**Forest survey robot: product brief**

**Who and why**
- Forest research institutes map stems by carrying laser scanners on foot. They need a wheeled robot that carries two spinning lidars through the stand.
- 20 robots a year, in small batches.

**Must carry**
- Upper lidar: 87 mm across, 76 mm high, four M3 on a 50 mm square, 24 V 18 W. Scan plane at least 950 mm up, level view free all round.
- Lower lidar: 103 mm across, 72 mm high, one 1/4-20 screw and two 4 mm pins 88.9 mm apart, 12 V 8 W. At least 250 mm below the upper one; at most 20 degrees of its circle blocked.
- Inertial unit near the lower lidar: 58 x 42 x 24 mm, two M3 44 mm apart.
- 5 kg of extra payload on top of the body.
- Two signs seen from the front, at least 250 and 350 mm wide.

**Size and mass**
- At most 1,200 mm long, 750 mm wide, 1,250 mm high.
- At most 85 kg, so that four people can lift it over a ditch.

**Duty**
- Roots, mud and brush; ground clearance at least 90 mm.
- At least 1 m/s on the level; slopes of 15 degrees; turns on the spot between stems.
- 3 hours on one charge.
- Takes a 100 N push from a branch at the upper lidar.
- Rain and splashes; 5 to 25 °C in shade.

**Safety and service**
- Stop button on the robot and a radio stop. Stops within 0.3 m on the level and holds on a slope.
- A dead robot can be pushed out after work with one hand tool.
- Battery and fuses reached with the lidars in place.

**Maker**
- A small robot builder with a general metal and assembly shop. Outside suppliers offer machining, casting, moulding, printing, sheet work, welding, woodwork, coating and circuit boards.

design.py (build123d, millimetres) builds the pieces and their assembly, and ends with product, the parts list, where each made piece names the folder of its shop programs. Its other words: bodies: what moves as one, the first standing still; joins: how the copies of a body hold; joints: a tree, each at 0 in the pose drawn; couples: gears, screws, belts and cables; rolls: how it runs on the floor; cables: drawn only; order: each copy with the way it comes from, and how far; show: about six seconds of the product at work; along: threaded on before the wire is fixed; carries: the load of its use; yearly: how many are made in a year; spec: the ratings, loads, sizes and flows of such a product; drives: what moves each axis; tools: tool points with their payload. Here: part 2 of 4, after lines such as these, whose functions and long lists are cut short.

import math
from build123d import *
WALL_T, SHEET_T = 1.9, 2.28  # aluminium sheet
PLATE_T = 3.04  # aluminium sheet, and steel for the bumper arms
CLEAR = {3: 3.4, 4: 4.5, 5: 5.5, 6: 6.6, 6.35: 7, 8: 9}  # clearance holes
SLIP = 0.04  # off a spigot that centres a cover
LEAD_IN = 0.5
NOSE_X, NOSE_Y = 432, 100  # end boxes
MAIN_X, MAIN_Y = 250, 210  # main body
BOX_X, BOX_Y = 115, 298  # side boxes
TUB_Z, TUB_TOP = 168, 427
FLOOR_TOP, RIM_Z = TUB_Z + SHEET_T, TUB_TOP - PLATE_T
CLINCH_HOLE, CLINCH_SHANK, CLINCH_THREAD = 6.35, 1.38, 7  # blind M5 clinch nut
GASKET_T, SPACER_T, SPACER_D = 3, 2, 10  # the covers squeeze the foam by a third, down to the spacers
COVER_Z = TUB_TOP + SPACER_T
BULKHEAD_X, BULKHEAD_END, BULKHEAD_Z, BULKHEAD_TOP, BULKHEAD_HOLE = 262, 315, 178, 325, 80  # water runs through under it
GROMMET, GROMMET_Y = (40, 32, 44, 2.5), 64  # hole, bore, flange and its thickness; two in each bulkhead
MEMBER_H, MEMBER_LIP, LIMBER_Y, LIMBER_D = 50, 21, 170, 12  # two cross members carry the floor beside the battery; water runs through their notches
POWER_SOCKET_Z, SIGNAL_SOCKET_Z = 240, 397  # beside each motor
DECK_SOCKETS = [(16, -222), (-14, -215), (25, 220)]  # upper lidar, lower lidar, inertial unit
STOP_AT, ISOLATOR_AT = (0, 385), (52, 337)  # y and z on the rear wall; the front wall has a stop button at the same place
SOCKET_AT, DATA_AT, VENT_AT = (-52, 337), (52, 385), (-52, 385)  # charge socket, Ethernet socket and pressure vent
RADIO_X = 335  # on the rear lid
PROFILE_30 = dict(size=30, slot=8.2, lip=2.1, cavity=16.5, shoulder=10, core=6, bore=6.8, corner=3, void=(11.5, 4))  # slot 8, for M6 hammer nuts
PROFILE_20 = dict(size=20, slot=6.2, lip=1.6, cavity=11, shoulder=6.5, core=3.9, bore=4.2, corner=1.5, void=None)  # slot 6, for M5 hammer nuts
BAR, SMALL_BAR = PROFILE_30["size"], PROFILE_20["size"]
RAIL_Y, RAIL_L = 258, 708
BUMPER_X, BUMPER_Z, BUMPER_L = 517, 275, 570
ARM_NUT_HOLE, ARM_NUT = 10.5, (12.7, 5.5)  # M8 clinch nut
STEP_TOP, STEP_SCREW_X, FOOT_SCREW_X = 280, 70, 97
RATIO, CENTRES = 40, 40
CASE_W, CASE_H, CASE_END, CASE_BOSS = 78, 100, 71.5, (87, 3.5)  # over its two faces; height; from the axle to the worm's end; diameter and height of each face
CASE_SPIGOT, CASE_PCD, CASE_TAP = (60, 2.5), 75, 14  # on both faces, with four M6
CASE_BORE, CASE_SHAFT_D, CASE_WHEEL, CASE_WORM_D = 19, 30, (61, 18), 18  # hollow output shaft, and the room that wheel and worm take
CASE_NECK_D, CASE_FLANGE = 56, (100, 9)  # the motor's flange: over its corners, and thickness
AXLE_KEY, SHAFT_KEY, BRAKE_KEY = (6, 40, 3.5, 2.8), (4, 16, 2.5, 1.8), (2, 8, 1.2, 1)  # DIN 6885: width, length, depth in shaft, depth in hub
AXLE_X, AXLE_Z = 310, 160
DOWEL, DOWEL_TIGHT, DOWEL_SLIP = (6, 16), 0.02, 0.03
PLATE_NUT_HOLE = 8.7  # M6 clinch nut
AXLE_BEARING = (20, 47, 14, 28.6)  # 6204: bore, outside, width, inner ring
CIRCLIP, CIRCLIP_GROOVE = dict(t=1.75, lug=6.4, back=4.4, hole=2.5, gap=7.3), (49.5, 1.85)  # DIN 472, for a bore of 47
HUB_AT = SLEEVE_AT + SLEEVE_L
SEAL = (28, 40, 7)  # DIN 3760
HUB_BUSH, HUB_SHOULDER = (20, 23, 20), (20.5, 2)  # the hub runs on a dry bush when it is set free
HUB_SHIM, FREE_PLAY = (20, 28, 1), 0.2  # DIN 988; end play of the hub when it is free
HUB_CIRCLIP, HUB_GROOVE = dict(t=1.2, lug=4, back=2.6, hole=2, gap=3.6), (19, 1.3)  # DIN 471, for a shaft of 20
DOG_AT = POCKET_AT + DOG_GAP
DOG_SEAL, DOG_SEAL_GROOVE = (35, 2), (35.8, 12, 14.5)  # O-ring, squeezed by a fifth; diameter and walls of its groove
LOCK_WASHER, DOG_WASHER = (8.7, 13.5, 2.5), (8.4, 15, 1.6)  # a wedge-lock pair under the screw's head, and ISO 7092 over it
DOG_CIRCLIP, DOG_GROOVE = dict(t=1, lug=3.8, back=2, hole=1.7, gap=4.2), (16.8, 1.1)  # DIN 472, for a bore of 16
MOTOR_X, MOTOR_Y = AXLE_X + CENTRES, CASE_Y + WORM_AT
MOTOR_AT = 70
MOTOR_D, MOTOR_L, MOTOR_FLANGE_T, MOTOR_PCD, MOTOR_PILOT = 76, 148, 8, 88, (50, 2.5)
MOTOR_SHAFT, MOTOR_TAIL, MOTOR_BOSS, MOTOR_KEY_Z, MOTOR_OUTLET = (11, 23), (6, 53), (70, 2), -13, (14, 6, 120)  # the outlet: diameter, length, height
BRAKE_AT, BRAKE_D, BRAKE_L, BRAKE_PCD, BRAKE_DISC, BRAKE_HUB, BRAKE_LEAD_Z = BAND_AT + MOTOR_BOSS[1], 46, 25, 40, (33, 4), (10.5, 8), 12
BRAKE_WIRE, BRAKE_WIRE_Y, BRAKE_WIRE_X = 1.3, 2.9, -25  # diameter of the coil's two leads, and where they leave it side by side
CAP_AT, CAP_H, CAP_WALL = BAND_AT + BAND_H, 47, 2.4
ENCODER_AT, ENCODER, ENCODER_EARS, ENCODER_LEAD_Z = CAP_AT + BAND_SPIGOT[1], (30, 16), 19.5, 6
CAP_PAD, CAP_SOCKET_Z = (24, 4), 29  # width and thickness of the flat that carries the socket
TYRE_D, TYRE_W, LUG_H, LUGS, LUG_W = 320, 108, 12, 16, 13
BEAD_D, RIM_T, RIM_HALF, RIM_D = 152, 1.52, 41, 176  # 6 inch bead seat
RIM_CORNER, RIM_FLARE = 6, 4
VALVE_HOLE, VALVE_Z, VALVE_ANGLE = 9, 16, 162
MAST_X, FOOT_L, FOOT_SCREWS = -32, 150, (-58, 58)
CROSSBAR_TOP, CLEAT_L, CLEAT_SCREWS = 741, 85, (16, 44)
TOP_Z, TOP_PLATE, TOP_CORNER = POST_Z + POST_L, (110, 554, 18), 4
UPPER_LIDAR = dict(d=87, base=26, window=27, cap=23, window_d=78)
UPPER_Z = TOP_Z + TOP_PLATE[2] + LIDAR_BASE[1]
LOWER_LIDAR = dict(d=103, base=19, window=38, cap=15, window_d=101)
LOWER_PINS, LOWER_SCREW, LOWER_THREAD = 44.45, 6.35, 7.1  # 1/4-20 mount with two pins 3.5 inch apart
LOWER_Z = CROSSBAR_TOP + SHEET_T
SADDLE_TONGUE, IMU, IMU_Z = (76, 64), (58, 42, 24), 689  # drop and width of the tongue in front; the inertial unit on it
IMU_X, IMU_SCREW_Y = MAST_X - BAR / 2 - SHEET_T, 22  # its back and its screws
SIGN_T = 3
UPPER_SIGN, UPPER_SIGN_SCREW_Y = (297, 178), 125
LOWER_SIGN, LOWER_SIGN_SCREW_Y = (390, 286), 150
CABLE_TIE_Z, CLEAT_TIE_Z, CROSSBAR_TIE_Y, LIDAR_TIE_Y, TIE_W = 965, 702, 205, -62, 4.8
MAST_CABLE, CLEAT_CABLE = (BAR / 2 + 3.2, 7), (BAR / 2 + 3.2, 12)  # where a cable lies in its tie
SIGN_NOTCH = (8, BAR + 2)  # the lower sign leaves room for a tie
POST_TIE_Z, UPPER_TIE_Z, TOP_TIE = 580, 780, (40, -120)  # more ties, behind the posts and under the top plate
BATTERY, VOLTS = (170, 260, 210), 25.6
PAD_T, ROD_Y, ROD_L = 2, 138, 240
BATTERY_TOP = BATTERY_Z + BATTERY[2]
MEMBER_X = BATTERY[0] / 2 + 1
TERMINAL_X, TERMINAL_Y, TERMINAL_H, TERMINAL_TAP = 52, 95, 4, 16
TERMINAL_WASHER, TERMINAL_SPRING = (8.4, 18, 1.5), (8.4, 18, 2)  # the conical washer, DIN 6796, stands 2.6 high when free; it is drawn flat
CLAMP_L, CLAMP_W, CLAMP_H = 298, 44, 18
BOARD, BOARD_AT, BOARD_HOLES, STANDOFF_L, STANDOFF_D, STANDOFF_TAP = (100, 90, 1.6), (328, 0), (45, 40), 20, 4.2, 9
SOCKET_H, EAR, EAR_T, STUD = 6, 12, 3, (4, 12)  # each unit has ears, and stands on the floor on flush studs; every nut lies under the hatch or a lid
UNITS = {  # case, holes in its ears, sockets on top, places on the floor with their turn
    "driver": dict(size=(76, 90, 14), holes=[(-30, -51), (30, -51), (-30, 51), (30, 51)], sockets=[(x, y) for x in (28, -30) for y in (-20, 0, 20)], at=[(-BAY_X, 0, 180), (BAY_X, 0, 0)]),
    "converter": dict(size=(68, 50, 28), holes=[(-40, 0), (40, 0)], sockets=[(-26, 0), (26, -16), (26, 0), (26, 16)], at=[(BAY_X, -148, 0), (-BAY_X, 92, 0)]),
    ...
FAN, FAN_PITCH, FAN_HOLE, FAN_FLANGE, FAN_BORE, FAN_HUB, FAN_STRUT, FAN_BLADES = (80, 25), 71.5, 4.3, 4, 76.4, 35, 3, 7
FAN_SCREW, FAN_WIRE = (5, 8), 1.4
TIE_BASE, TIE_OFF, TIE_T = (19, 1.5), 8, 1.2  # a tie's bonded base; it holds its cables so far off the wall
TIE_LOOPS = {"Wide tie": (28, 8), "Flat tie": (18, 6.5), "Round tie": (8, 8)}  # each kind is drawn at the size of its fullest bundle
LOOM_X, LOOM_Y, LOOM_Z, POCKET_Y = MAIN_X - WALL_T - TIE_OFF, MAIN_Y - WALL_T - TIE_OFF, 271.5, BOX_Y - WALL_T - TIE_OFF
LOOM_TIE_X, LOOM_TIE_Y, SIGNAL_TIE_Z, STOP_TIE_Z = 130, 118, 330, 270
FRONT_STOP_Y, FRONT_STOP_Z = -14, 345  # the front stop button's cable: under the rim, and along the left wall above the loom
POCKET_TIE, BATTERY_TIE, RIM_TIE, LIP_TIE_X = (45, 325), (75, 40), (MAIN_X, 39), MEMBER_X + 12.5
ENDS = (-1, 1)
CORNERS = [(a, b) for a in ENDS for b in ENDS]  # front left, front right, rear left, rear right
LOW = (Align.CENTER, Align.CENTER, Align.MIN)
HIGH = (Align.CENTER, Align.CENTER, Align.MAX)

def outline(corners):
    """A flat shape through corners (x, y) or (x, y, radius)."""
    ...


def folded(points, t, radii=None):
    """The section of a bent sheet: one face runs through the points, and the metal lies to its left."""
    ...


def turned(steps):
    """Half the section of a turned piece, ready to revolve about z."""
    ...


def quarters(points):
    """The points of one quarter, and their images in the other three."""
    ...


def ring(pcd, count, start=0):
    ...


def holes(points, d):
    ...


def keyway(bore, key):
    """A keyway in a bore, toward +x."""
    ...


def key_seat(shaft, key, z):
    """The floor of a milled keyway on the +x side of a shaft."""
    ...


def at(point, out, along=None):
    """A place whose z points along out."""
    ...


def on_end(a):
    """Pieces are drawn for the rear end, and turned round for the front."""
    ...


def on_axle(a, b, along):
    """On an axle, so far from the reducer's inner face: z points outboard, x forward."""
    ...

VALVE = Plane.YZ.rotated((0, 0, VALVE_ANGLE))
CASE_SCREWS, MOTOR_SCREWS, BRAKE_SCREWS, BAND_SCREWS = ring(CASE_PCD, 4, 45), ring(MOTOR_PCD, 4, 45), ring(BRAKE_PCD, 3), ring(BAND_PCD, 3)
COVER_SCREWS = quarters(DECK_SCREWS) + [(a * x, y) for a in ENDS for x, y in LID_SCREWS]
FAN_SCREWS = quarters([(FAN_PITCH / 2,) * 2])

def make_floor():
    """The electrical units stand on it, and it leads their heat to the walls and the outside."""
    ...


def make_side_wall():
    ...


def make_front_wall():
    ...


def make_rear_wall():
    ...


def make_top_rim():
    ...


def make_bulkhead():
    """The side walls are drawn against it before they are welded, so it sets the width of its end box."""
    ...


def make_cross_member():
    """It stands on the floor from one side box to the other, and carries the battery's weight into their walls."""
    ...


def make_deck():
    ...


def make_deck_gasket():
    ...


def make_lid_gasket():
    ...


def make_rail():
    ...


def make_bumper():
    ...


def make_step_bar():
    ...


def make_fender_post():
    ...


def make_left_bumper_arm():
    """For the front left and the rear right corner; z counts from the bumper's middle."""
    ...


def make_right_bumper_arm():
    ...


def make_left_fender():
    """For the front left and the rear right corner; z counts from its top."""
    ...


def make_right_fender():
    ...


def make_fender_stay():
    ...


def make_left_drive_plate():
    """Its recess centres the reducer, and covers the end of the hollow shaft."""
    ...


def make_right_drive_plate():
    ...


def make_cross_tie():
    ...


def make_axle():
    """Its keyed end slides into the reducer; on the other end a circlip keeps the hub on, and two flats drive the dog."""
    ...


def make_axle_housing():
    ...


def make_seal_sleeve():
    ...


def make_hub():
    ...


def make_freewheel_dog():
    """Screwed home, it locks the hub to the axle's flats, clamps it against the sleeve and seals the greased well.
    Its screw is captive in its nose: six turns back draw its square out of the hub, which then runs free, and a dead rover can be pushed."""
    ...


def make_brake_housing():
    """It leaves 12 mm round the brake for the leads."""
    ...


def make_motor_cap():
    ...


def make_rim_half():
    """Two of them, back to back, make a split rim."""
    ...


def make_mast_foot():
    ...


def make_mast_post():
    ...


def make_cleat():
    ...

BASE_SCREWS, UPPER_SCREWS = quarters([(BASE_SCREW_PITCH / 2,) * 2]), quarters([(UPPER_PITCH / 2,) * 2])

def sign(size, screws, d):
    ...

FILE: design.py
def make_upper_sign():
    return sign(UPPER_SIGN, [(b * UPPER_SIGN_SCREW_Y, -TOP_PLATE[2] / 2) for b in ENDS], CLEAR[4])


def make_lower_sign():
    with BuildPart() as sheet:
        add(sign(LOWER_SIGN, [(b * LOWER_SIGN_SCREW_Y, -BAR / 2) for b in ENDS], CLEAR[6] + 1))
        with BuildSketch():
            with Locations((LIDAR_TIE_Y, 0)):
                RectangleRounded(SIGN_NOTCH[0], 2 * SIGN_NOTCH[1], 1)
        extrude(amount=SIGN_T, mode=Mode.SUBTRACT)
    return sheet.part


# ---------------------------------------------------------------- battery and electronics: their carriers

def make_battery_clamp():
    """Held by the two battery rods; its flanges stand up."""
    half = CLAMP_W / 2
    with BuildPart() as clamp:
        extrude(Plane.XZ * folded([(-half, CLAMP_H), (-half, 0), (half, 0), (half, CLAMP_H)], SHEET_T), CLAMP_L / 2, both=True)
        extrude(holes([(0, b * ROD_Y) for b in ENDS], CLEAR[6]), SHEET_T, mode=Mode.SUBTRACT)
    return clamp.part


def make_battery_pad():
    with BuildPart() as pad:
        with BuildSketch():
            RectangleRounded(BATTERY[0] - 6, BATTERY[1] - 6, 5)
        extrude(amount=PAD_T)
    return pad.part


def make_controller_board():
    with BuildPart() as board:
        with BuildSketch():
            Rectangle(*BOARD[:2])
            add(holes(quarters([BOARD_HOLES]), 3.2), mode=Mode.SUBTRACT)
        extrude(amount=BOARD[2])
    return board.part


# ---------------------------------------------------------------- bought: fasteners and bearings

CAP_HEADS = {3: (5.5, 2.5), 4: (7, 3), 5: (8.5, 4), 6: (10, 5), 6.35: (9.5, 4.8), 8: (13, 6)}  # head, key
BUTTON_HEADS = {3: (5.7, 1.65, 2), 4: (7.6, 2.2, 2.5), 5: (9.5, 2.75, 3), 6: (10.5, 3.3, 4), 8: (14, 4.4, 5)}  # head, height, key
NUTS = {4: (7, 3.2, 5), 5: (8, 4.7, 6.2), 6: (10, 5.2, 7)}  # flats, thread, height with the nylon ring


def hexagon(flats, z=0):
    with BuildSketch(Plane.XY.offset(z)) as shape:
        RegularPolygon(flats / 2, 6, major_radius=False)
    return shape.sketch


def make_cap_screw(d, length):
    head, key = CAP_HEADS[d]
    with BuildPart() as screw:
        revolve(turned([(0, -length), (d, -length, 0.1 * d), (d, 0), (head, 0), (head, d, 0.1 * d), (0, d)]), Axis.Z)
        extrude(hexagon(key, d), -0.55 * d, mode=Mode.SUBTRACT)
    return screw.part


def make_button_screw(d, length):
    head, height, key = BUTTON_HEADS[d]
    with BuildPart() as screw:
        with BuildSketch(Plane.XZ):
            with BuildLine():
                Polyline((0.65 * key, height), (0, height), (0, -length), (0.4 * d, -length), (d / 2, 0.1 * d - length), (d / 2, 0), (head / 2, 0), (head / 2, 0.15 * height))
                RadiusArc((head / 2, 0.15 * height), (0.65 * key, height), -0.55 * head)
            make_face()
        revolve(axis=Axis.Z)
        extrude(hexagon(key, height), -0.6 * height, mode=Mode.SUBTRACT)
    return screw.part


def make_countersunk_screw(d, length):
    head = 2.24 * d
    with BuildPart() as screw:
        revolve(turned([(0, -length), (d, -length, 0.1 * d), (d, (d - head) / 2), (head, 0), (0, 0)]), Axis.Z)
        extrude(hexagon(BUTTON_HEADS[d][2]), -0.44 * d, mode=Mode.SUBTRACT)
    return screw.part


def make_sign_screw():
    with BuildPart() as screw:
        revolve(turned([(0, -19), (0.7, -19), (3.5, -16.2), (3.5, 0), (6.6, 0), (6.6, 1.7), (4.5, 2.9), (0, 2.9)]), Axis.Z)
        with Locations((0, 0, 2.9)):
            Box(3.6, 0.8, 3, mode=Mode.SUBTRACT)
            Box(0.8, 3.6, 3, mode=Mode.SUBTRACT)
    return screw.part


def make_fan_screw():
    d, length = FAN_SCREW
    with BuildPart() as screw:
        revolve(turned([(0, -length), (d, -length, 0.8), (d, 0), (8, 0), (8, 2.4, 0.8), (0, 2.4)]), Axis.Z)
        with Locations((0, 0, 2.4)):
            Box(4.4, 1, 3, mode=Mode.SUBTRACT)
            Box(1, 4.4, 3, mode=Mode.SUBTRACT)
    return screw.part


def make_nut(d, locking=True):
    flats, thread, height = NUTS[d]
    with BuildPart() as nut:
        extrude(hexagon(flats), thread)
        if locking:
            revolve(turned([(0, thread), (0.94 * flats, thread), (0.8 * flats, height), (0, height)]), Axis.Z)
        Cylinder(d / 2, 3 * height, mode=Mode.SUBTRACT)
    return nut.part


def make_ring(bore, outside, height):
    """Washers, spacers and standoffs."""
    with BuildPart() as part:
        with BuildSketch():
            Circle(outside / 2)
            Circle(bore / 2, mode=Mode.SUBTRACT)
        extrude(amount=height)
    return part.part


BONDED, BONDED_T = {5: (5.7, 6.8, 9), 6: (6.7, 8, 10)}, 1  # bonded seals: inside of the lip, inside and outside of the steel


def make_seal_lip(d):
    """It stands proud of its steel ring on both sides, and is squeezed flush."""
    bore, steel, _ = BONDED[d]
    crest, proud = (bore + steel) / 2, 0.15
    with BuildPart() as lip:
        revolve(turned([(bore, 0), (crest, -proud), (steel, 0), (steel, BONDED_T), (crest, BONDED_T + proud), (bore, BONDED_T)]), Axis.Z)
    return lip.part


def ball_track(bearing, play):
    # Where the balls reach into the outer raceway
    width, inner = bearing[2:]
    low, high = 0.3 * width - play, 0.7 * width + play
    return [(inner + 2 * play, low), (inner + 1.2 + 2 * play, low), (inner + 1.2 + 2 * play, high), (inner + 2 * play, high)]


def make_inner_ring(bearing):
    bore, _, width, inner = bearing
    with BuildPart() as race:
        revolve(turned([(bore, 0, 0.3), (inner, 0), *ball_track(bearing, 0), (inner, width), (bore, width, 0.3)]), Axis.Z)
    return race.part


def make_outer_ring(bearing):
    _, outside, width, inner = bearing
    play = 0.02
    with BuildPart() as race:
        revolve(turned([(outside, 0, 0.3), (inner + 2 * play, 0), *ball_track(bearing, play), (inner + 2 * play, width), (outside, width, 0.3)]), Axis.Z)
    return race.part


def make_clinch_nut():
    """Its end is closed, so no water follows the screw into the tub."""
    with BuildPart() as nut:
        revolve(turned([(5, -CLINCH_SHANK), (CLINCH_HOLE, -CLINCH_SHANK), (CLINCH_HOLE, 0), (8.75, 0), (8.75, 2.1), (6.3, 2.1), (6.3, 9.8, 0.5), (0, 9.8),
                        (0, 8.8), (4.2, 7.6), (4.2, CLINCH_THREAD - CLINCH_SHANK), (5, CLINCH_THREAD - CLINCH_SHANK)]), Axis.Z)
    return nut.part


def make_open_clinch_nut(d, hole, shank, body):
    with BuildPart() as nut:
        revolve(turned([(d, -shank), (hole, -shank), (hole, 0), (body[0], 0), body, (d, body[1])]), Axis.Z)
    return nut.part


def make_stud():
    """Its head lies flush in the floor's underside."""
    d, length = STUD
    with BuildPart() as stud:
        revolve(turned([(0, 0), (d, 0), (d, length, 0.45), (0, length)]), Axis.Z)
    return stud.part


def make_standoff():
    """Its head is closed, and lies flush in the floor's underside."""
    with BuildPart() as standoff:
        revolve(turned([(0, 0), (STANDOFF_D, 0), (STANDOFF_D, STANDOFF_L), (3, STANDOFF_L), (3, STANDOFF_L - STANDOFF_TAP), (0, STANDOFF_L - STANDOFF_TAP)]), Axis.Z)
    return standoff.part


def make_o_ring(bore, cord):
    with BuildPart() as seal:
        Torus((bore + cord) / 2, cord / 2)
    return seal.part


def make_shaft_circlip(size, groove):
    """Sprung into its groove; it thins toward the lugs, which lie at -y."""
    inner, (t, lug, back, hole, gap) = groove[0] / 2, size.values()
    reach, across = inner + lug - hole, (gap + lug) / 2
    with BuildPart() as clip:
        with BuildSketch():
            with Locations((0, 0.2 * back)):
                Circle(inner + 0.8 * back)
            Rectangle(gap + 2 * lug, inner + lug, align=(Align.CENTER, Align.MAX))
            Circle(inner + lug, mode=Mode.INTERSECT)
            Circle(inner, mode=Mode.SUBTRACT)
            Rectangle(gap, 2 * inner, align=(Align.CENTER, Align.MAX), mode=Mode.SUBTRACT)
            add(holes([(side * across, -math.sqrt(reach ** 2 - across ** 2)) for side in ENDS], hole), mode=Mode.SUBTRACT)
        extrude(amount=t)
    return clip.part


def make_circlip(size, groove):
    """For a bore, and drawn in the same way."""
    outer, (t, lug, back, hole, gap) = groove[0] / 2, size.values()
    reach, across = outer - lug + hole, gap / 2 + hole
    turn = math.asin(across / reach)
    with BuildPart() as clip:
        with BuildSketch():
            Circle(outer + back)
            with Locations((0, -0.2 * back)):
                Circle(outer - 0.8 * back, mode=Mode.SUBTRACT)
            with Locations(Rot(0, 0, math.degrees(turn)) * Pos(-gap / 4, -outer)):
                Rectangle(2 * hole + gap / 2, 2 * lug)
            mirror(about=Plane.YZ)
            Circle(outer, mode=Mode.INTERSECT)
            Rectangle(gap, 2 * outer, align=(Align.CENTER, Align.MAX), mode=Mode.SUBTRACT)
            add(holes([(side * across, -reach * math.cos(turn)) for side in ENDS], hole), mode=Mode.SUBTRACT)
        extrude(amount=t)
    return clip.part


def make_hub_bush():
    bore, outside, length = HUB_BUSH
    with BuildPart() as bush:
        revolve(turned([(bore, 0, 0.3), (outside, 0, 0.4), (outside, length, 0.4), (bore, length, 0.3)]), Axis.Z)
    return bush.part


def make_hammer_nut(d):
    length, width, thick, bevel, neck = {6: (16, 7.8, 4.2, 1.8, 1.6), 5: (10, 5.8, 3.1, 1, 1.3)}[d]
    with BuildPart() as nut:
        extrude(Plane.YZ * outline([(-length / 2, 0), (-length / 2, bevel - thick), (bevel - length / 2, -thick), (length / 2 - bevel, -thick), (length / 2, bevel - thick), (length / 2, 0)]), width / 2, both=True)
        Box(width, width, neck, align=LOW)
        Cylinder(d / 2, 4 * thick, mode=Mode.SUBTRACT)
    return nut.part


def make_key(key):
    with BuildPart() as part:
        with BuildSketch():
            SlotOverall(key[1], key[0])
        extrude(amount=key[0])
    return part.part


def make_pin(d, length, align=LOW):
    with BuildPart() as pin:
        Cylinder(d / 2, length, align=align)
        chamfer(pin.edges().filter_by(GeomType.CIRCLE), 0.4)
    return pin.part


def make_shaft_seal():
    """The air side lies on z = 0."""
    d, outside, w = SEAL
    with BuildPart() as seal:
        revolve(turned([(outside, 0, 0.5), (outside, w, 0.5), (outside - 3, w), (outside - 3, 2), (d + 4.2, 2), (d + 5, w - 0.5), (d + 3, w - 0.5), (d, 5.2), (d, 4.8), (d + 3, 2), (d + 3, 0)]), Axis.Z)
    return seal.part


# ---------------------------------------------------------------- bought: drive parts and tyres

WORM_ENDS = (-CASE_H / 2 + 8, MOTOR_AT - 4)  # heights of the worm's foot and of its hollow input
WORM_SLEEVE, WORM_BEARING = 22, (30, 36, 46)  # diameter of that input; diameter and heights of the bearing that holds it


def worm_wheel_steps(play=0):
    # Hollow shaft and throated bronze wheel, without the teeth
    shaft, end, (d, face) = CASE_SHAFT_D + 2 * play, CASE_W / 2 + CASE_SPIGOT[1], CASE_WHEEL
    half = [(d + 2 * play, face / 2 + play), (shaft, face / 2 + play), (shaft, end), (0, end)]
    return [(d, -z) for d, z in half[::-1]] + half


def worm_steps(play=0):
    # Hardened and ground worm, without its thread
    (foot, top), (bearing, low, high) = WORM_ENDS, WORM_BEARING
    steps = [(CASE_WORM_D, foot - play), (CASE_WORM_D, low - play), (bearing, low - play), (bearing, high + play), (WORM_SLEEVE, high + play), (WORM_SLEEVE, top + play)]
    return [(0, foot - play), *[(d + 2 * play, z) for d, z in steps], (0, top + play)]


def make_reducer_case():
    """The axle runs along y and the worm stands at +x. It comes filled with oil, with lip seals on both shafts."""
    (boss_d, boss), (spigot_d, spigot), (flange_d, flange) = CASE_BOSS, CASE_SPIGOT, CASE_FLANGE
    body, length, top = CASE_W - 2 * boss, CASE_END + CASE_H / 2, CASE_H / 2
    with BuildPart() as case:
        with BuildSketch(Plane.XZ):
            with Locations((CASE_END - length / 2, 0)):
                RectangleRounded(length, CASE_H, 8)
        extrude(amount=body / 2, both=True)
        with Locations(*[(x, y, 0) for x in (-top, CASE_END) for y in (-22, -13, 13, 22)]):
            Box(6, 5, CASE_H, mode=Mode.SUBTRACT)  # between the cooling ribs
        extrude(Plane.XZ * holes([(0, 0)], boss_d), CASE_W / 2, both=True)
        extrude(Plane.XZ * holes([(0, 0)], spigot_d - SLIP), CASE_W / 2 + spigot, both=True)
        extrude(Plane.XY.offset(top) * holes([(CENTRES, 0)], CASE_NECK_D), MOTOR_AT - top)
        with BuildSketch(Plane.XY.offset(MOTOR_AT)):
            with Locations((CENTRES, 0)):
                Circle(flange_d / 2)
                Rectangle(MOTOR_D, MOTOR_D, mode=Mode.INTERSECT)
                add(holes(MOTOR_SCREWS, 5), mode=Mode.SUBTRACT)
        extrude(amount=-flange)
        extrude(Pos(-top / 2, 0, 0) * hexagon(12, top), 4)  # filler plug
        extrude(Plane.XY.offset(top + 4) * holes([(-top / 2, 0)], 9), 5)  # its breather
        extrude(Plane.YZ.offset(CASE_END) * hexagon(12), 3)  # level plug
        extrude(Pos(-top / 2, 0, 0) * hexagon(12, -top), -3)  # drain plug
        revolve(Plane.XZ * turned(worm_wheel_steps(0.1)), Axis.Y, mode=Mode.SUBTRACT)
        revolve(Pos(CENTRES, 0, 0) * turned(worm_steps(0.1)), Axis((CENTRES, 0, 0), (0, 0, 1)), mode=Mode.SUBTRACT)
        extrude(Plane.XY.offset(WORM_ENDS[1]) * holes([(CENTRES, 0)], MOTOR_PILOT[0]), flange, mode=Mode.SUBTRACT)
        for side in ENDS:
            extrude(Plane.XZ.offset(side * CASE_W / 2) * holes(CASE_SCREWS, 6), -side * CASE_TAP, mode=Mode.SUBTRACT)
    return case.part


def make_reducer_wheel():
    with BuildPart() as wheel:
        revolve(turned(worm_wheel_steps()), Axis.Z)
        Cylinder(CASE_BORE / 2, 2 * CASE_W, mode=Mode.SUBTRACT)
        chamfer([e for e in wheel.edges().filter_by(GeomType.CIRCLE) if e.radius < CASE_SHAFT_D / 2 - 1], LEAD_IN)
        extrude(keyway(CASE_BORE, AXLE_KEY), CASE_W, both=True, mode=Mode.SUBTRACT)
    return wheel.part


def make_reducer_worm():
    (shaft, out), top = MOTOR_SHAFT, WORM_ENDS[1]
    with BuildPart() as worm:
        revolve(turned(worm_steps()), Axis.Z)
        revolve(turned([(0, top), (shaft + 2 * LEAD_IN, top), (shaft, top - LEAD_IN), (shaft, top - out), (0, top - out)]), Axis.Z, mode=Mode.SUBTRACT)
        extrude(Plane.XY.offset(top - out) * keyway(shaft, SHAFT_KEY), out, mode=Mode.SUBTRACT)
    return worm.part


def make_motor():
    """Can, stator and end shields."""
    outlet_d, outlet_l, outlet_z = MOTOR_OUTLET
    with BuildPart() as motor:
        revolve(turned([(0, -MOTOR_PILOT[1]), (MOTOR_PILOT[0] - SLIP, -MOTOR_PILOT[1], LEAD_IN), (MOTOR_PILOT[0] - SLIP, 0), (CASE_FLANGE[0], 0), (CASE_FLANGE[0], MOTOR_FLANGE_T), (MOTOR_D - 0.4, MOTOR_FLANGE_T),
                        (MOTOR_D - 0.4, MOTOR_L), (MOTOR_BOSS[0] - SLIP, MOTOR_L), (MOTOR_BOSS[0] - SLIP, MOTOR_L + MOTOR_BOSS[1], LEAD_IN), (0, MOTOR_L + MOTOR_BOSS[1])]), Axis.Z)
        Box(MOTOR_D, MOTOR_D, 3 * MOTOR_L, mode=Mode.INTERSECT)
        revolve(turned([(0, -5), (MOTOR_SHAFT[0] + 0.1, -5), (MOTOR_SHAFT[0] + 0.1, 10), (68, 10), (68, 35), (37, 35), (37, 105), (68, 105), (68, MOTOR_L - 13), (MOTOR_TAIL[0] + 0.1, MOTOR_L - 13),
                        (MOTOR_TAIL[0] + 0.1, MOTOR_L + 5), (0, MOTOR_L + 5)]), Axis.Z, mode=Mode.SUBTRACT)
        extrude(Plane.YZ.offset(MOTOR_D / 2 - 3) * holes([(0, outlet_z)], outlet_d), outlet_l + 3)
        extrude(holes(MOTOR_SCREWS, CLEAR[5]), MOTOR_FLANGE_T, mode=Mode.SUBTRACT)
        extrude(Plane.XY.offset(MOTOR_L - 11) * holes(BRAKE_SCREWS + BAND_SCREWS, 3), 15, mode=Mode.SUBTRACT)
    return motor.part


def make_motor_rotor():
    (shaft, out), (tail, tail_l) = MOTOR_SHAFT, MOTOR_TAIL
    with BuildPart() as rotor:
        revolve(turned([(0, -out), (shaft, -out, LEAD_IN), (shaft, 10.1), (14, 10.1), (14, 35), (36, 35), (36, 105), (14, 105), (14, MOTOR_L - 13.1),
                        (tail, MOTOR_L - 13.1), (tail, MOTOR_L + tail_l, LEAD_IN), (0, MOTOR_L + tail_l)]), Axis.Z)
        extrude(key_seat(shaft, SHAFT_KEY, MOTOR_KEY_Z), SHAFT_KEY[0], mode=Mode.SUBTRACT)
        extrude(key_seat(tail, BRAKE_KEY, MOTOR_L + MOTOR_BOSS[1] + BRAKE_HUB[1] / 2), BRAKE_KEY[0], mode=Mode.SUBTRACT)
    return rotor.part


def make_brake():
    """Coil body, pressure plate and the three sleeves that they stand on."""
    bore, disc = BRAKE_HUB[0] + 1, BRAKE_DISC[1]
    with BuildPart() as brake:
        revolve(turned([(bore, disc), (BRAKE_D - 1, disc), (BRAKE_D - 1, disc + 2.6), (BRAKE_D, disc + 2.6), (BRAKE_D, BRAKE_L, 0.5), (29, BRAKE_L), (29, BRAKE_L - 0.8), (bore, BRAKE_L - 0.8)]), Axis.Z)
        extrude(holes(BRAKE_SCREWS, 5), disc + 3)
        extrude(holes(BRAKE_SCREWS, 3.2), BRAKE_L, mode=Mode.SUBTRACT)
    return brake.part


def make_brake_leads():
    """The coil's two leads, as far as their first bend."""
    with BuildPart() as leads:
        with BuildSketch(Plane.YZ.offset(BRAKE_WIRE_X)):
            with Locations((BRAKE_WIRE_Y, BRAKE_LEAD_Z)):
                SlotCenterToCenter(BRAKE_WIRE, BRAKE_WIRE)
        extrude(amount=BRAKE_D / 4)
        Cylinder(BRAKE_D / 2, BRAKE_L, align=LOW, mode=Mode.SUBTRACT)
    return leads.part


def make_brake_disc():
    with BuildPart() as disc:
        revolve(turned([(MOTOR_TAIL[0], 0), (BRAKE_DISC[0], 0), BRAKE_DISC, (BRAKE_HUB[0], BRAKE_DISC[1]), BRAKE_HUB, (MOTOR_TAIL[0], BRAKE_HUB[1])]), Axis.Z)
        extrude(keyway(MOTOR_TAIL[0], BRAKE_KEY), BRAKE_HUB[1], mode=Mode.SUBTRACT)
    return disc.part


def make_encoder():
    d, height = ENCODER
    with BuildPart() as encoder:
        with BuildSketch():
            SlotOverall(2 * ENCODER_EARS + 7, 9, rotation=90)
            add(holes(ring(2 * ENCODER_EARS, 2, 90), 3.2), mode=Mode.SUBTRACT)
        extrude(amount=3)
        Cylinder(d / 2, height, align=LOW)
        with Locations((-d / 2, 0, ENCODER_LEAD_Z)):
            Box(6, 12, 5)  # its socket
        revolve(turned([(0, 0), (MOTOR_TAIL[0] + 1, 0), (MOTOR_TAIL[0] + 1, 2), (d - 4, 2), (d - 4, height - 2), (0, height - 2)]), Axis.Z, mode=Mode.SUBTRACT)
    return encoder.part


def make_encoder_disc():
    with BuildPart() as disc:
        revolve(turned([(MOTOR_TAIL[0], 3), (12, 3), (12, 7), (ENCODER[0] - 5, 7), (ENCODER[0] - 5, 8), (12, 8), (12, 11), (MOTOR_TAIL[0], 11)]), Axis.Z)
    return disc.part


CROWN, CARCASS = TYRE_D / 2 - LUG_H, 7


def tyre_section(inset):
    """Half a cut through the carcass, or through what lies so far inside it."""
    seat = BEAD_D / 2 + max(inset - CARCASS, 0)
    side = [(seat, RIM_HALF - inset, RIM_FLARE + 0.5), (RIM_D / 2 + 2, RIM_HALF - inset, 6), (106, TYRE_W / 2 - 3 - inset, 30), (CROWN - inset, TYRE_W / 2 - 3 - inset, 33 - inset)]
    return Plane.XZ * outline(side + [(r, -z, radius) for r, z, radius in side[::-1]])


def make_tyre():
    """Chevron lugs; their points lead when the top of the tyre moves toward +x."""
    r, half = TYRE_D / 2, TYRE_W / 2
    with BuildPart() as lug:
        Cylinder(r, 2 * TYRE_W)
        shoulder = outline([(r - 40, half - 8), (r - 40, 0), (r - 20, -12), (r + 1, -12), (r + 1, 12), (r - 2, 28), (r - 6, 42), (r - 12, 50), (r - 22, half), (r - 34, half)])
        extrude(Rot(0, 0, 7) * (Plane.XZ * shoulder), r, both=True, mode=Mode.INTERSECT)
        extrude(Plane.YZ * outline([(-24, -7), (1.2 * LUG_W - 24, -9), (14 + LUG_W, 34), (20 + LUG_W, half + 2), (18, half + 2), (10, 36)]), r + 1, mode=Mode.INTERSECT)
    with BuildPart() as tyre:
        revolve(Rot(0, 0, 3) * tyre_section(0), Axis.Z)
        with PolarLocations(0, LUGS):
            add(lug.part)
        with PolarLocations(0, LUGS, 180 / LUGS):
            add(lug.part.mirror(Plane.XY))
        revolve(tyre_section(CARCASS), Axis.Z, mode=Mode.SUBTRACT)
        Cylinder(BEAD_D / 2 + RIM_FLARE + 1, 2 * (RIM_HALF - CARCASS), mode=Mode.SUBTRACT)
    return tyre.part


def make_inner_tube():
    with BuildPart() as tube:
        revolve(tyre_section(CARCASS + 0.1), Axis.Z)
        revolve(tyre_section(CARCASS + 1.5), Axis.Z, mode=Mode.SUBTRACT)
        extrude(VALVE.offset(BEAD_D / 2 + 1) * holes([(0, VALVE_Z)], VALVE_HOLE - 1), -22)  # valve
    return tube.part


# ---------------------------------------------------------------- bought: sensors and electrics

def lidar_housing(size):
    """Base and cap, joined by the spindle."""
    d, base, top = size["d"], size["base"], size["base"] + size["window"]
    return turned([(0, 0), (d, 0, 1), (d, base, 3), (12, base), (12, top), (d, top, 1), (d, top + size["cap"], 2), (0, top + size["cap"])])


def make_lidar_window(size):
    return make_ring(size["window_d"] - 4, size["window_d"], size["window"])


def make_lidar_rotor(size):
    with BuildPart() as rotor:
        with BuildSketch(Plane.XY.offset(0.1)):
            Circle(size["window_d"] / 2 - 5)
            with Locations((-size["window_d"] / 2, 0)):
                Rectangle(30, size["window_d"], mode=Mode.SUBTRACT)
            Circle(6.05, mode=Mode.SUBTRACT)
        extrude(amount=size["window"] - 0.2)
        extrude(Plane.YZ.offset(15 - size["window_d"] / 2) * holes([(y, size["window"] / 2) for y in (-11, 11)], 18), -5)  # lenses
    return rotor.part


UPPER_PLUG = (UPPER_LIDAR["d"] / 2 + 12, 12)  # radius and height of the upper lidar's plug
LOWER_PLUG = (LOWER_LIDAR["d"] / 2 + 6, 9)


def make_upper_lidar():
    top = UPPER_LIDAR["base"] + UPPER_LIDAR["window"] + UPPER_LIDAR["cap"]
    with BuildPart() as lidar:
        revolve(lidar_housing(UPPER_LIDAR), Axis.Z)
        with Locations((0, 0, top)):
            with PolarLocations(UPPER_LIDAR["d"] / 2, 24):
                Box(44, 3, 24, mode=Mode.SUBTRACT)  # between the cap's fins
        extrude(Plane.YZ * holes([(0, UPPER_PLUG[1])], 14), UPPER_PLUG[0])
        extrude(holes(UPPER_SCREWS, 3), 6, mode=Mode.SUBTRACT)
    return lidar.part


def make_lower_lidar():
    with BuildPart() as lidar:
        revolve(lidar_housing(LOWER_LIDAR), Axis.Z)
        extrude(Plane.XZ * holes([(0, LOWER_PLUG[1])], 11), LOWER_PLUG[0])
        extrude(holes([(0, 0)], LOWER_SCREW), LOWER_THREAD, mode=Mode.SUBTRACT)
        extrude(holes([(0, b * LOWER_PINS) for b in ENDS], 4.1), 5.5, mode=Mode.SUBTRACT)
    return lidar.part


def make_inertial_unit():
    """Its back lies on z = 0, and its socket looks toward -x."""
    with BuildPart() as unit:
        Box(*IMU, align=LOW)
        fillet(unit.edges().filter_by(Axis.Z), 3)
        chamfer(unit.edges().group_by(Axis.Z)[-1], 1.5)
        extrude(Plane.YZ.offset(-IMU[0] / 2) * holes([(0, IMU[2] / 2)], 9), -SOCKET_H)
        extrude(holes([(b * IMU_SCREW_Y, 0) for b in ENDS], 3), 7, mode=Mode.SUBTRACT)
    return unit.part


def make_cable_tie(cable_at, profiles=1):
    """Round one profile, or two side by side along y, and the cable on their +x side."""
    half = profiles * BAR / 2
    with BuildPart() as tie:
        with BuildSketch():
            for grow, mode in ((TIE_T, Mode.ADD), (0, Mode.SUBTRACT)):
                with BuildSketch(mode=mode):
                    with Locations(*quarters([(BAR / 2 - 3, half - 3)]), cable_at):
                        Circle(3 + grow)
                    make_hull()
            with Locations((0, half + 3)):
                Rectangle(7, 5)  # its lock
        extrude(amount=TIE_W)
    return tie.part


def make_base_tie(width, thick):
    """Its base lies on z = 0; the cables run along x, side by side."""
    base, base_t = TIE_BASE
    with BuildPart() as tie:
        Box(base, base, base_t, align=LOW)
        Box(2 * TIE_W, 2 * TIE_W, TIE_OFF - thick / 2 - TIE_T / 2, align=LOW)
        with BuildSketch(Plane.YZ):
            with Locations((0, TIE_OFF)):
                RectangleRounded(width + 2 * TIE_T, thick + 2 * TIE_T, 3 + TIE_T)
                RectangleRounded(width, thick, 3, mode=Mode.SUBTRACT)
        extrude(amount=TIE_W / 2, both=True)
    return tie.part


SIGNAL_FACE, SIGNAL_TAIL, SIGNAL_REACH = 10, 13, 8.5  # M12 connector, IEC 61076-2-101: its face and its tail from the panel's back, and the plug's thread
POWER_FACE, POWER_TAIL, POWER_REACH = 14, 14, 10  # from the panel's front
SIGNAL_ELBOW, POWER_ELBOW = (26, 29), (24, 34)  # from a plug's front to its bend, and on to its end
STRAIGHT_PLUG_L, VENT_THREAD = 45, 10
CONTACTS = {12: (ring(5.8, 9, 20) + ring(2.1, 3), 0.6), 8: (ring(5.5, 7, 26) + [(0, 0)], 0.8), 5: (ring(5, 4, 45) + [(0, 0)], 1)}  # places and diameter of the pins
CODING, PIN_L = {"A": ring(8.7, 1), "B": ring(8.7, 2, 90)}, 5  # the noses in a plug's shell


def make_signal_socket():
    """It comes through the panel from behind, with its leads and their plugs already on it."""
    with BuildPart() as socket:
        revolve(turned([(0, -SIGNAL_TAIL), (14, -SIGNAL_TAIL), (14, -9), (16, -9), (16, -3), (20, -3), (20, 0), (16, 0), (16, SIGNAL_FACE, 0.4), (12, SIGNAL_FACE), (12, 1), (8.4, 1),
                        (8.4, SIGNAL_FACE - 0.5), (0, SIGNAL_FACE - 0.5)]), Axis.Z)
    return socket.part


def make_coded_socket(coding, pins):
    points, d = CONTACTS[pins]
    with BuildPart() as socket:
        add(make_signal_socket())
        extrude(Plane.XY.offset(SIGNAL_FACE) * holes(points, d + 0.1), -PIN_L - 1, mode=Mode.SUBTRACT)
        extrude(Plane.XY.offset(1) * holes(CODING[coding], 1.7), SIGNAL_FACE, mode=Mode.SUBTRACT)
    return socket.part


def elbow(d, start, bend, arm):
    """The body of an angled plug; its cable leaves along +x."""
    with BuildPart() as body:
        revolve(turned([(0, start), (d, start), (d, bend + d / 2, 3), (0, bend + d / 2)]), Axis.Z)
        revolve(Plane.YZ.shift_origin((0, 0, bend)) * turned([(0, 0), (d - 1, 0), (d - 1, arm - 12), (d - 5, arm), (0, arm)]), Axis((0, 0, bend), (1, 0, 0)))
    return body.part

def make_signal_plug(angled):
    # Its coupling ring turns on its body
    ring_top = 17
    with BuildPart() as plug:
        revolve(turned([(8.7, 0), (12, 0, 0.4), (12, SIGNAL_REACH), (15, SIGNAL_REACH), (15, ring_top), (0, ring_top), (0, SIGNAL_REACH), (8.7, SIGNAL_REACH)]), Axis.Z)
        if angled:
            add(elbow(14, ring_top, *SIGNAL_ELBOW))
        else:
            revolve(turned([(0, ring_top), (14, ring_top), (14, STRAIGHT_PLUG_L - 12), (9, STRAIGHT_PLUG_L), (0, STRAIGHT_PLUG_L)]), Axis.Z)
    return plug.part


def make_coded_plug(coding, pins):
    with BuildPart() as plug:
        add(make_signal_plug(False))
        extrude(Plane.XY.offset(SIGNAL_REACH) * holes(*CONTACTS[pins]), -PIN_L)
        extrude(holes(CODING[coding], 1.5), SIGNAL_REACH)
    return plug.part


def make_power_socket():
    with BuildPart() as socket:
        revolve(turned([(0, -POWER_TAIL), (22, -POWER_TAIL, 0.7), (22, 0), (30, 0), (30, 3, 0.5), (23, 3), (23, POWER_FACE, 0.5), (0, POWER_FACE)]), Axis.Z)
        extrude(Plane.XY.offset(POWER_FACE) * holes(ring(10, 3), 3), -POWER_REACH, mode=Mode.SUBTRACT)  # the live contacts lie sunk in the insert
    return socket.part


def make_power_plug():
    # Its coupling ring turns on its body
    ring_top = POWER_REACH + 3
    with BuildPart() as plug:
        revolve(turned([(23, 0, 0.5), (28, 0, 0.5), (28, ring_top, 1), (0, ring_top), (0, POWER_REACH), (23, POWER_REACH)]), Axis.Z)
        add(elbow(20, ring_top, *POWER_ELBOW))
    return plug.part


def make_vent():
    """A membrane under a hood; the drain has the same body."""
    with BuildPart() as vent:
        revolve(turned([(9, -VENT_THREAD), (16, -VENT_THREAD, 0.7), (16, 0), (20, 0), (20, 9, 1.5), (0, 9), (0, 7), (9, 7)]), Axis.Z)
        extrude(hexagon(20, 1), 3)
        with Locations((0, 0, 5.5)):
            with PolarLocations(0, 3):
                Box(22, 3, 1.5, mode=Mode.SUBTRACT)
    return vent.part


def make_drain():
    with BuildPart() as drain:
        add(make_vent())
        with Locations((0, 0, -VENT_THREAD)):
            Box(20, 3, VENT_THREAD - SHEET_T, align=LOW, mode=Mode.SUBTRACT)  # lets water in at the floor's level
    return drain.part


def make_locknut(d, flats, height=5):
    with BuildPart() as nut:
        extrude(hexagon(flats), height)
        Cylinder(d / 2, 20, mode=Mode.SUBTRACT)
    return nut.part


def make_drain_nut():
    """Castellated, with its slots on the floor."""
    with BuildPart() as nut:
        add(make_locknut(16, 22))
        with PolarLocations(0, 3, 30):
            Box(30, 3, 2, align=LOW, mode=Mode.SUBTRACT)
    return nut.part


STOP_DEEP, ISOLATOR_DEEP, ISOLATOR_STUD, DATA_DEEP = 47, 46, 6.5, 19


def make_stop_button():
    with BuildPart() as button:
        revolve(turned([(0, -STOP_DEEP), (20, -STOP_DEEP), (20, -13), (22, -13), (22, 0), (29.5, 0), (29.5, 11, 1), (18, 11), (18, 20), (40, 20, 1), (40, 33), (30, 39), (0, 39)]), Axis.Z)
    return button.part


def make_isolator():
    """It comes through the wall from inside; its key stands outside."""
    with BuildPart() as isolator:
        revolve(turned([(0, -ISOLATOR_DEEP + 10), (44, -ISOLATOR_DEEP + 10, 2), (44, -WALL_T), (22, -WALL_T), (22, 12, 1), (12, 12), (12, 22), (0, 22)]), Axis.Z)
        with Locations((0, 0, 18)):
            Box(20, 5, 16, align=LOW)
        extrude(Plane.XY.offset(-ISOLATOR_DEEP) * holes([(side * 2 * ISOLATOR_STUD, 0) for side in ENDS], 8), 11)
    return isolator.part


def make_charge_socket():
    with BuildPart() as socket:
        revolve(turned([(0, -16), (12, -16), (12, -11), (16, -11), (16, 0), (22, 0), (22, 2), (18, 2), (18, 9, 0.5), (14, 9), (14, 0), (11, 0), (11, 8), (0, 8)]), Axis.Z)
        extrude(holes(ring(6, 3), 2), 8, mode=Mode.SUBTRACT)  # the live contacts lie sunk in the insert
    return socket.part


def make_data_socket():
    # M12 panel socket, IEC 61076-2-109
    with BuildPart() as socket:
        revolve(turned([(0, -DATA_DEEP), (9, -DATA_DEEP), (9, -15), (16, -15), (16, 0), (20, 0), (20, 4, 0.4), (12, 4), (12, -5), (8.4, -5), (8.4, 3.5), (0, 3.5)]), Axis.Z)
        extrude(holes(ring(5.5, 8), 0.8), 4, both=True, mode=Mode.SUBTRACT)
    return socket.part


def make_grommet():
    """The bulkhead lies in its groove, from z = 0 up."""
    hole, bore, flange_d, flange = GROMMET
    top = PLATE_T + flange
    with BuildPart() as grommet:
        revolve(turned([(bore, -flange, 0.5), (flange_d, -flange, 0.8), (flange_d, 0), (hole, 0), (hole, PLATE_T), (flange_d, PLATE_T), (flange_d, top, 0.8), (bore, top, 0.5)]), Axis.Z)
    return grommet.part


def make_fan_frame():
    """The air leaves at z = 0, between the struts."""
    side, depth = FAN
    with BuildPart() as frame:
        with BuildSketch(Plane.XY, Plane.XY.offset(depth - FAN_FLANGE)):
            RectangleRounded(side, side, 3.5)
            add(holes(FAN_SCREWS, FAN_HOLE), mode=Mode.SUBTRACT)
        extrude(amount=FAN_FLANGE)
        Cylinder(side / 2 - 0.2, depth, align=LOW)
        Cylinder(FAN_BORE / 2, depth, align=LOW, mode=Mode.SUBTRACT)
        Cylinder(FAN_HUB / 2, FAN_STRUT, align=LOW)
        with PolarLocations(0, 2, angular_range=180):
            Box(FAN_BORE + 1, 4, FAN_STRUT, align=LOW)
    return frame.part


def make_fan_rotor():
    low, high, tip = FAN_STRUT + 0.4, FAN[1] - 0.5, FAN_BORE / 2 - 1
    middle = (low + high) / 2
    with BuildPart() as blade:
        for r, lean in ((FAN_HUB / 2 - 1, math.radians(55)), (tip + 2, math.radians(35))):
            with BuildSketch(Plane((r, 0, middle), (0, math.cos(lean), math.sin(lean)), (1, 0, 0))):
                Rectangle(0.8 * (high - low) / math.sin(lean), 1.2)
        loft()
        Cylinder(tip, high, align=LOW, mode=Mode.INTERSECT)
    with BuildPart() as rotor:
        revolve(turned([(0, low), (FAN_HUB, low), (FAN_HUB, high, 1), (0, high)]), Axis.Z)
        with PolarLocations(0, FAN_BLADES):
            add(blade.part)
    return rotor.part


def make_radio():
    with BuildPart() as radio:
        revolve(turned([(0, -14), (16, -14, 0.7), (16, 0), (56, 0), (56, 14), (44, 20), (0, 20)]), Axis.Z)
    return radio.part


def make_battery():
    with BuildPart() as battery:
        Box(*BATTERY, align=LOW)
        fillet(battery.edges().filter_by(Axis.Z), 8)
        chamfer(battery.edges().group_by(Axis.Z)[0], 2)
        with BuildSketch(Plane.XY.offset(BATTERY[2])):
            add(holes([(TERMINAL_X, y) for y in (-TERMINAL_Y, 0, TERMINAL_Y)], 20))  # plus, charge inlet, minus
        extrude(amount=TERMINAL_H)
        extrude(Plane.XY.offset(BATTERY[2] + TERMINAL_H) * holes([(TERMINAL_X, b * TERMINAL_Y) for b in ENDS], 8), -TERMINAL_TAP, mode=Mode.SUBTRACT)
        with Locations(*[(0, b * BATTERY[1] / 2, BATTERY[2] - 35) for b in ENDS]):
            Box(90, 24, 22, mode=Mode.SUBTRACT)  # hand holds
    return battery.part


LUG_T, LUG_L, FUSE_H, INSULATOR_T = 2, 28, 10, 2


def make_main_fuse():
    with BuildPart() as fuse:
        Box(22, 20, FUSE_H, align=LOW)
        Cylinder(4.2, 3 * FUSE_H, mode=Mode.SUBTRACT)
    return fuse.part


def make_terminal_insulator():
    """It keeps the screw off the lug, so that all current goes through the fuse, and it shrouds the head. It is ceramic, and does not creep."""
    inside = TERMINAL_WASHER[1] + 1
    with BuildPart() as cup:
        revolve(turned([(8.2, 0.2 - LUG_T), (10.2, 0.2 - LUG_T), (10.2, 0), (inside + 4, 0), (inside + 4, 15), (inside, 15), (inside, INSULATOR_T), (8.2, INSULATOR_T)]), Axis.Z)
    return cup.part


def make_cable_lug(bore):
    with BuildPart() as lug:
        with BuildSketch():
            Circle(bore / 2 + 3.8)
            Rectangle(15, 9, align=(Align.MIN, Align.CENTER))
            Circle(bore / 2, mode=Mode.SUBTRACT)
        extrude(amount=LUG_T)
        extrude(Plane.YZ.offset(13) * holes([(0, 4)], 8), LUG_L - 13)
    return lug.part


def unit_foot(name):
    """The underside of a unit, with its ears."""
    unit = UNITS[name]
    with BuildSketch() as foot:
        RectangleRounded(*[max(side, 2 * hole + EAR) for side, hole in zip(unit["size"], unit["holes"][-1])], 3)
        add(holes(unit["holes"], CLEAR[STUD[0]]), mode=Mode.SUBTRACT)
    return foot.sketch


def make_unit(name, fins=(), fin_h=SOCKET_H):
    """A cased module on its foot, with keyed sockets on top, and fins at the given y."""
    unit = UNITS[name]
    length, _, height = unit["size"]
    with BuildPart() as case:
        Box(*unit["size"], align=LOW)
        fillet(case.edges().filter_by(Axis.Z), 3)
        extrude(unit_foot(name), EAR_T)
        with Locations(*[(x, y, height) for x, y in unit["sockets"]]):
            Box(12, 12, SOCKET_H, align=LOW)
        for y in fins:
            with Locations((0, y, height)):
                Box(length - (8 if name == "computer" else 36), 2, fin_h, align=LOW)
    return case.part


DRIVER_SINK_T, DRIVER_BOARD_W = 8, 64


def make_driver_sink():
    length, width, _ = UNITS["driver"]["size"]
    with BuildPart() as sink:
        Box(length, width, 26, align=LOW)
        with Locations((0, 0, DRIVER_SINK_T)):
            Box(length, DRIVER_BOARD_W + 1, 26, align=LOW, mode=Mode.SUBTRACT)
        with GridLocations(6, width, 12, 2):
            Box(3.6, 19, 26, align=LOW, mode=Mode.SUBTRACT)
        extrude(unit_foot("driver"), EAR_T)
    return sink.part


def make_driver_board():
    (length, _, height), sockets = UNITS["driver"]["size"], UNITS["driver"]["sockets"]
    with BuildPart() as board:
        with Locations((0, 0, DRIVER_SINK_T)):
            Box(length, DRIVER_BOARD_W, 2, align=LOW)
            with Locations(*sockets):
                Box(14, 18, height + SOCKET_H - DRIVER_SINK_T, align=LOW)  # screw terminals
            with Locations((-2, -18), (-2, 18)):
                Cylinder(9, 22, align=LOW)  # capacitors
    return board.part


# ---------------------------------------------------------------- assembly

UP, DOWN = (0, 0, 1), (0, 0, -1)
WASHER_T = {5: 1, 6: 1.6, 8: 1.6}
LIP, SMALL_LIP, SUNK = PROFILE_30["lip"], PROFILE_20["lip"], BAR / 2 - PROFILE_30["core"]
MAST = Pos(MAST_X, 0, 0)
LOWER_AT, UPPER_AT = Pos(MAST_X, 0, LOWER_Z), Pos(MAST_X, 0, UPPER_Z)
FLIP = Rot(180, 0, 0)
TERMINALS = [Pos(TERMINAL_X, b * TERMINAL_Y, BATTERY_TOP + TERMINAL_H + z) * Rot(0, 0, -90 * b) for b, z in zip(ENDS, (FUSE_H, 0))]  # under the plus and the minus lug, which point inward
LUGS_AT = [TERMINALS[0] * Pos(0, 0, LUG_T) * FLIP, TERMINALS[1]]
STACKS = [TERMINALS[0] * Pos(0, 0, LUG_T + INSULATOR_T), TERMINALS[1] * Pos(0, 0, LUG_T)]  # under their washers
IMU_PLACE = at((IMU_X, 0, IMU_Z), (-1, 0, 0), (0, -1, 0))
FAN_PLACE = at((-BULKHEAD_X - PLATE_T - FAN[1], 0, (BULKHEAD_Z + BULKHEAD_TOP) / 2), (1, 0, 0), (0, 1, 0))  # it blows the main body's air over the computer


def on_rear_wall(y, z):
    return at((NOSE_X, y, z), (1, 0, 0), (0, 1, 0))


def by_motor(a, b, z, x, along):
    """On the main body's end wall: z points toward the motor."""
    return at((a * x, b * MOTOR_Y, z), (a, 0, 0), along)


def on_dog(a, b, along):
    return on_axle(a, b, HUB_AT + DOG_AT + along)


def on_crossbar(y):
    """Where a tie lies round it: x points up."""
    return at((MAST_X, y - TIE_W / 2, CROSSBAR_TOP - BAR / 2), (0, 1, 0), UP)


def on_cap(a, b):
    """Inside a motor cap's flat: z points toward the main body, x outboard."""
    return at((a * (MOTOR_X - MOTOR_D / 2 + CAP_PAD[1]), b * MOTOR_Y, AXLE_Z + CAP_AT + CAP_SOCKET_Z), (-a, 0, 0), (0, b, 0))


SOCKET_PLACE, DATA_PLACE, VENT_PLACE, RADIO_PLACE = on_rear_wall(*SOCKET_AT), on_rear_wall(*DATA_AT), on_rear_wall(*VENT_AT), Pos(RADIO_X, 0, COVER_Z + SHEET_T)
FRONT_STOP_PLACE = on_end(-1) * on_rear_wall(*STOP_AT)
LOCKNUTS = [(SOCKET_PLACE, WALL_T), (DATA_PLACE, WALL_T), (VENT_PLACE, WALL_T), (RADIO_PLACE, SHEET_T)]
POWER_PLACES = [by_motor(a, b, POWER_SOCKET_Z, MAIN_X, UP) for a, b in CORNERS]
WALL_PLACES = [by_motor(a, b, SIGNAL_SOCKET_Z, MAIN_X - WALL_T, (0, b, 0)) for a, b in CORNERS]
CAP_PLACES, DECK_PLACES = [on_cap(a, b) for a, b in CORNERS], [Pos(x, y, COVER_Z) for x, y in DECK_SOCKETS]
SIGNAL_MATED, POWER_MATED = Pos(0, 0, SIGNAL_FACE - SIGNAL_REACH), Pos(0, 0, POWER_FACE - POWER_REACH)  # a plug in its socket
SIDE_WALL = {-1: "Side wall-1", 1: "Side wall-2"}
BASE_TIES = {  # the place of each, and what it is bonded to
    "Wide tie": [
        *[(at((a * LOOM_TIE_X, b * (MAIN_Y - WALL_T), LOOM_Z), (0, -b, 0), (1, 0, 0)), SIDE_WALL[b]) for a, b in CORNERS],
        *[(at((a * (MAIN_X - WALL_T), b * LOOM_TIE_Y, LOOM_Z), (-a, 0, 0), (0, 1, 0)), SIDE_WALL[b]) for a, b in CORNERS]],
    "Flat tie": [
        *[(at((POCKET_TIE[0], b * (BOX_Y - WALL_T), POCKET_TIE[1]), (0, -b, 0), UP), SIDE_WALL[b]) for b in ENDS],
        *[(at((a * LIP_TIE_X, 0, FLOOR_TOP + MEMBER_H), UP, (0, 1, 0)), f"Cross member-{end + 1}") for end, a in enumerate(ENDS)],
        (at((NOSE_X - WALL_T, 0, STOP_TIE_Z), (-1, 0, 0), UP), "Rear wall-1"),
        *[(at((MAST_X + BAR / 2, ENDS[side] * RAIL_Y, z), (1, 0, 0), UP), f"Mast post-{side + 1}") for side, z in ((0, UPPER_TIE_Z), (0, POST_TIE_Z), (1, POST_TIE_Z))]],
    "Round tie": [
        *[(at((a * (MAIN_X - WALL_T), b * MOTOR_Y, SIGNAL_TIE_Z), (-a, 0, 0), UP), SIDE_WALL[b]) for a, b in CORNERS],
        *[(at((RIM_TIE[0], b * RIM_TIE[1], RIM_Z), DOWN, (1, 0, 0)), "Top rim-1") for b in ENDS],
        *[(Pos(BATTERY_TIE[0], b * BATTERY_TIE[1], BATTERY_TOP), "Battery-1") for b in ENDS],
        *[(at((a * LOOM_TIE_X, WALL_T - MAIN_Y, FRONT_STOP_Z), (0, 1, 0), (1, 0, 0)), SIDE_WALL[-1]) for a in ENDS],
        *[(at((a * RIM_TIE[0], FRONT_STOP_Y, RIM_Z), DOWN, (1, 0, 0)), "Top rim-1") for a in ENDS],
        (MAST * at((*TOP_TIE, TOP_Z), DOWN, (0, 1, 0)), "Top plate-1")],
}

if __name__ == "__main__":
    side_wall, bulkhead, lid_gasket, clinch_nut = make_side_wall(), make_bulkhead(), make_lid_gasket(), make_clinch_nut()
    arm_nut, plate_nut = make_open_clinch_nut(8, ARM_NUT_HOLE, CLINCH_SHANK, ARM_NUT), make_open_clinch_nut(6, PLATE_NUT_HOLE, 0.9, (11, 4))
    rail, bumper, step_bar, fender_post, fender_stay = make_rail(), make_bumper(), make_step_bar(), make_fender_post(), make_fender_stay()
    left_arm, right_arm, left_fender, right_fender = make_left_bumper_arm(), make_right_bumper_arm(), make_left_fender(), make_right_fender()
    left_plate, right_plate, cross_tie, dowel = make_left_drive_plate(), make_right_drive_plate(), make_cross_tie(), make_pin(*DOWEL)
    reducer_case, reducer_wheel, reducer_worm, case_screw = make_reducer_case(), make_reducer_wheel(), make_reducer_worm(), make_countersunk_screw(6, 20)
    axle, axle_housing, seal_sleeve, shaft_seal = make_axle(), make_axle_housing(), make_seal_sleeve(), make_shaft_seal()
    hub, hub_bush, hub_shim, hub_circlip = make_hub(), make_hub_bush(), make_ring(*HUB_SHIM), make_shaft_circlip(HUB_CIRCLIP, HUB_GROOVE)
    freewheel_dog, dog_seal, dog_circlip = make_freewheel_dog(), make_o_ring(*DOG_SEAL), make_circlip(DOG_CIRCLIP, DOG_GROOVE)
    lock_washer, dog_washer, terminal_washer, terminal_spring = make_ring(*LOCK_WASHER), make_ring(*DOG_WASHER), make_ring(*TERMINAL_WASHER), make_ring(*TERMINAL_SPRING)
    motor, motor_rotor, brake, brake_leads, brake_disc = make_motor(), make_motor_rotor(), make_brake(), make_brake_leads(), make_brake_disc()
    brake_housing, encoder, encoder_disc, motor_cap = make_brake_housing(), make_encoder(), make_encoder_disc(), make_motor_cap()
    axle_inner, axle_outer, circlip = make_inner_ring(AXLE_BEARING), make_outer_ring(AXLE_BEARING), make_circlip(CIRCLIP, CIRCLIP_GROOVE)
    axle_key, shaft_key, brake_key = make_key(AXLE_KEY), make_key(SHAFT_KEY), make_key(BRAKE_KEY)
    rim_half, tyre, inner_tube = make_rim_half(), make_tyre(), make_inner_tube()
    mast_foot, mast_post, cleat, sign_screw, lidar_pin = make_mast_foot(), make_mast_post(), make_cleat(), make_sign_screw(), make_pin(4, 8)
    signal_socket, socket_nut, angled_plug = make_signal_socket(), make_locknut(16, 19, 3), make_signal_plug(True)
    power_socket, power_plug = make_power_socket(), make_power_plug()
    locknut, panel_nut, rod, stud = make_locknut(16, 22), make_locknut(22, 27), make_pin(6, ROD_L, HIGH), make_stud()
    cross_member, grommet, fan_screw, crossbar_tie = make_cross_member(), make_grommet(), make_fan_screw(), make_cable_tie(MAST_CABLE)
    wide_tie, flat_tie, round_tie = [make_base_tie(*loop) for loop in TIE_LOOPS.values()]
    driver_sink, driver_board, converter, interface = make_driver_sink(), make_driver_board(), make_unit("converter", range(-20, 21, 8)), make_unit("interface")
    cap = {size: make_cap_screw(*size) for size in ((3, 8), (3, 12), (3, 35), (3, 50), (5, 16), (5, 25), (5, 35), (6, 20), (6, 30), (6.35, 31.75), (8, 16), (8, 25), (8, 30), (8, 40))}
    button = {size: make_button_screw(*size) for size in ((3, 6), (3, 8), (5, 8), (5, 12), (5, 16), (5, 30), (6, 10), (6, 12), (8, 12), (8, 40))}
    lock_nut, plain_nut, hammer_nut = {d: make_nut(d) for d in NUTS}, make_nut(6, False), {d: make_hammer_nut(d) for d in (5, 6)}
    washer = {5: make_ring(5.3, 15, WASHER_T[5]), 6: make_ring(6.4, 12, WASHER_T[6]), 8: make_ring(8.4, 16, WASHER_T[8])}
    seal_ring, seal_lip = {d: make_ring(*size[1:], BONDED_T) for d, size in BONDED.items()}, {d: make_seal_lip(d) for d in BONDED}
    spacer = {5: make_ring(5.3, SPACER_D, SPACER_T), 6: make_ring(6.4, 12, SPACER_T)}
    large_washer, sign_washer, standoff, stop_button = make_ring(8.4, 24, 2), make_ring(6.4, 18, WASHER_T[6]), make_standoff(), make_stop_button()
    bumper_back, step_z = BUMPER_X - BAR / 2, STEP_TOP - SMALL_BAR / 2

    assembly = Compound(children=[
        Pos(0, 0, TUB_Z) * make_floor(),  # Floor-1
        *[Pos(0, 0, FLOOR_TOP) * on_end(b) * side_wall for b in ENDS],  # Side wall
        at((WALL_T - NOSE_X, 0, FLOOR_TOP), (-1, 0, 0), (0, -1, 0)) * make_front_wall(),  # Front wall-1
        at((NOSE_X - WALL_T, 0, FLOOR_TOP), (1, 0, 0), (0, 1, 0)) * make_rear_wall(),  # Rear wall-1
        Pos(0, 0, RIM_Z) * make_top_rim(),  # Top rim-1
        *[Pos(x, y, RIM_Z) * FLIP * clinch_nut for x, y in COVER_SCREWS],  # Clinch nut
        *[on_end(a) * Pos(BULKHEAD_X, 0, BULKHEAD_Z) * bulkhead for a in ENDS],  # Bulkhead
        *[at((a * BULKHEAD_X, b * GROMMET_Y, LOOM_Z), (a, 0, 0)) * grommet for a, b in CORNERS],  # Grommet
        *[on_end(a) * Pos(MEMBER_X, 0, FLOOR_TOP) * cross_member for a in ENDS],  # Cross member
        *[Pos(x, y, TUB_TOP) * spacer[5] for x, y in COVER_SCREWS],  # Gasket spacer
        Pos(0, 0, TUB_TOP) * make_deck_gasket(),  # Deck gasket-1
        Pos(0, 0, COVER_Z) * make_deck(),  # Deck-1
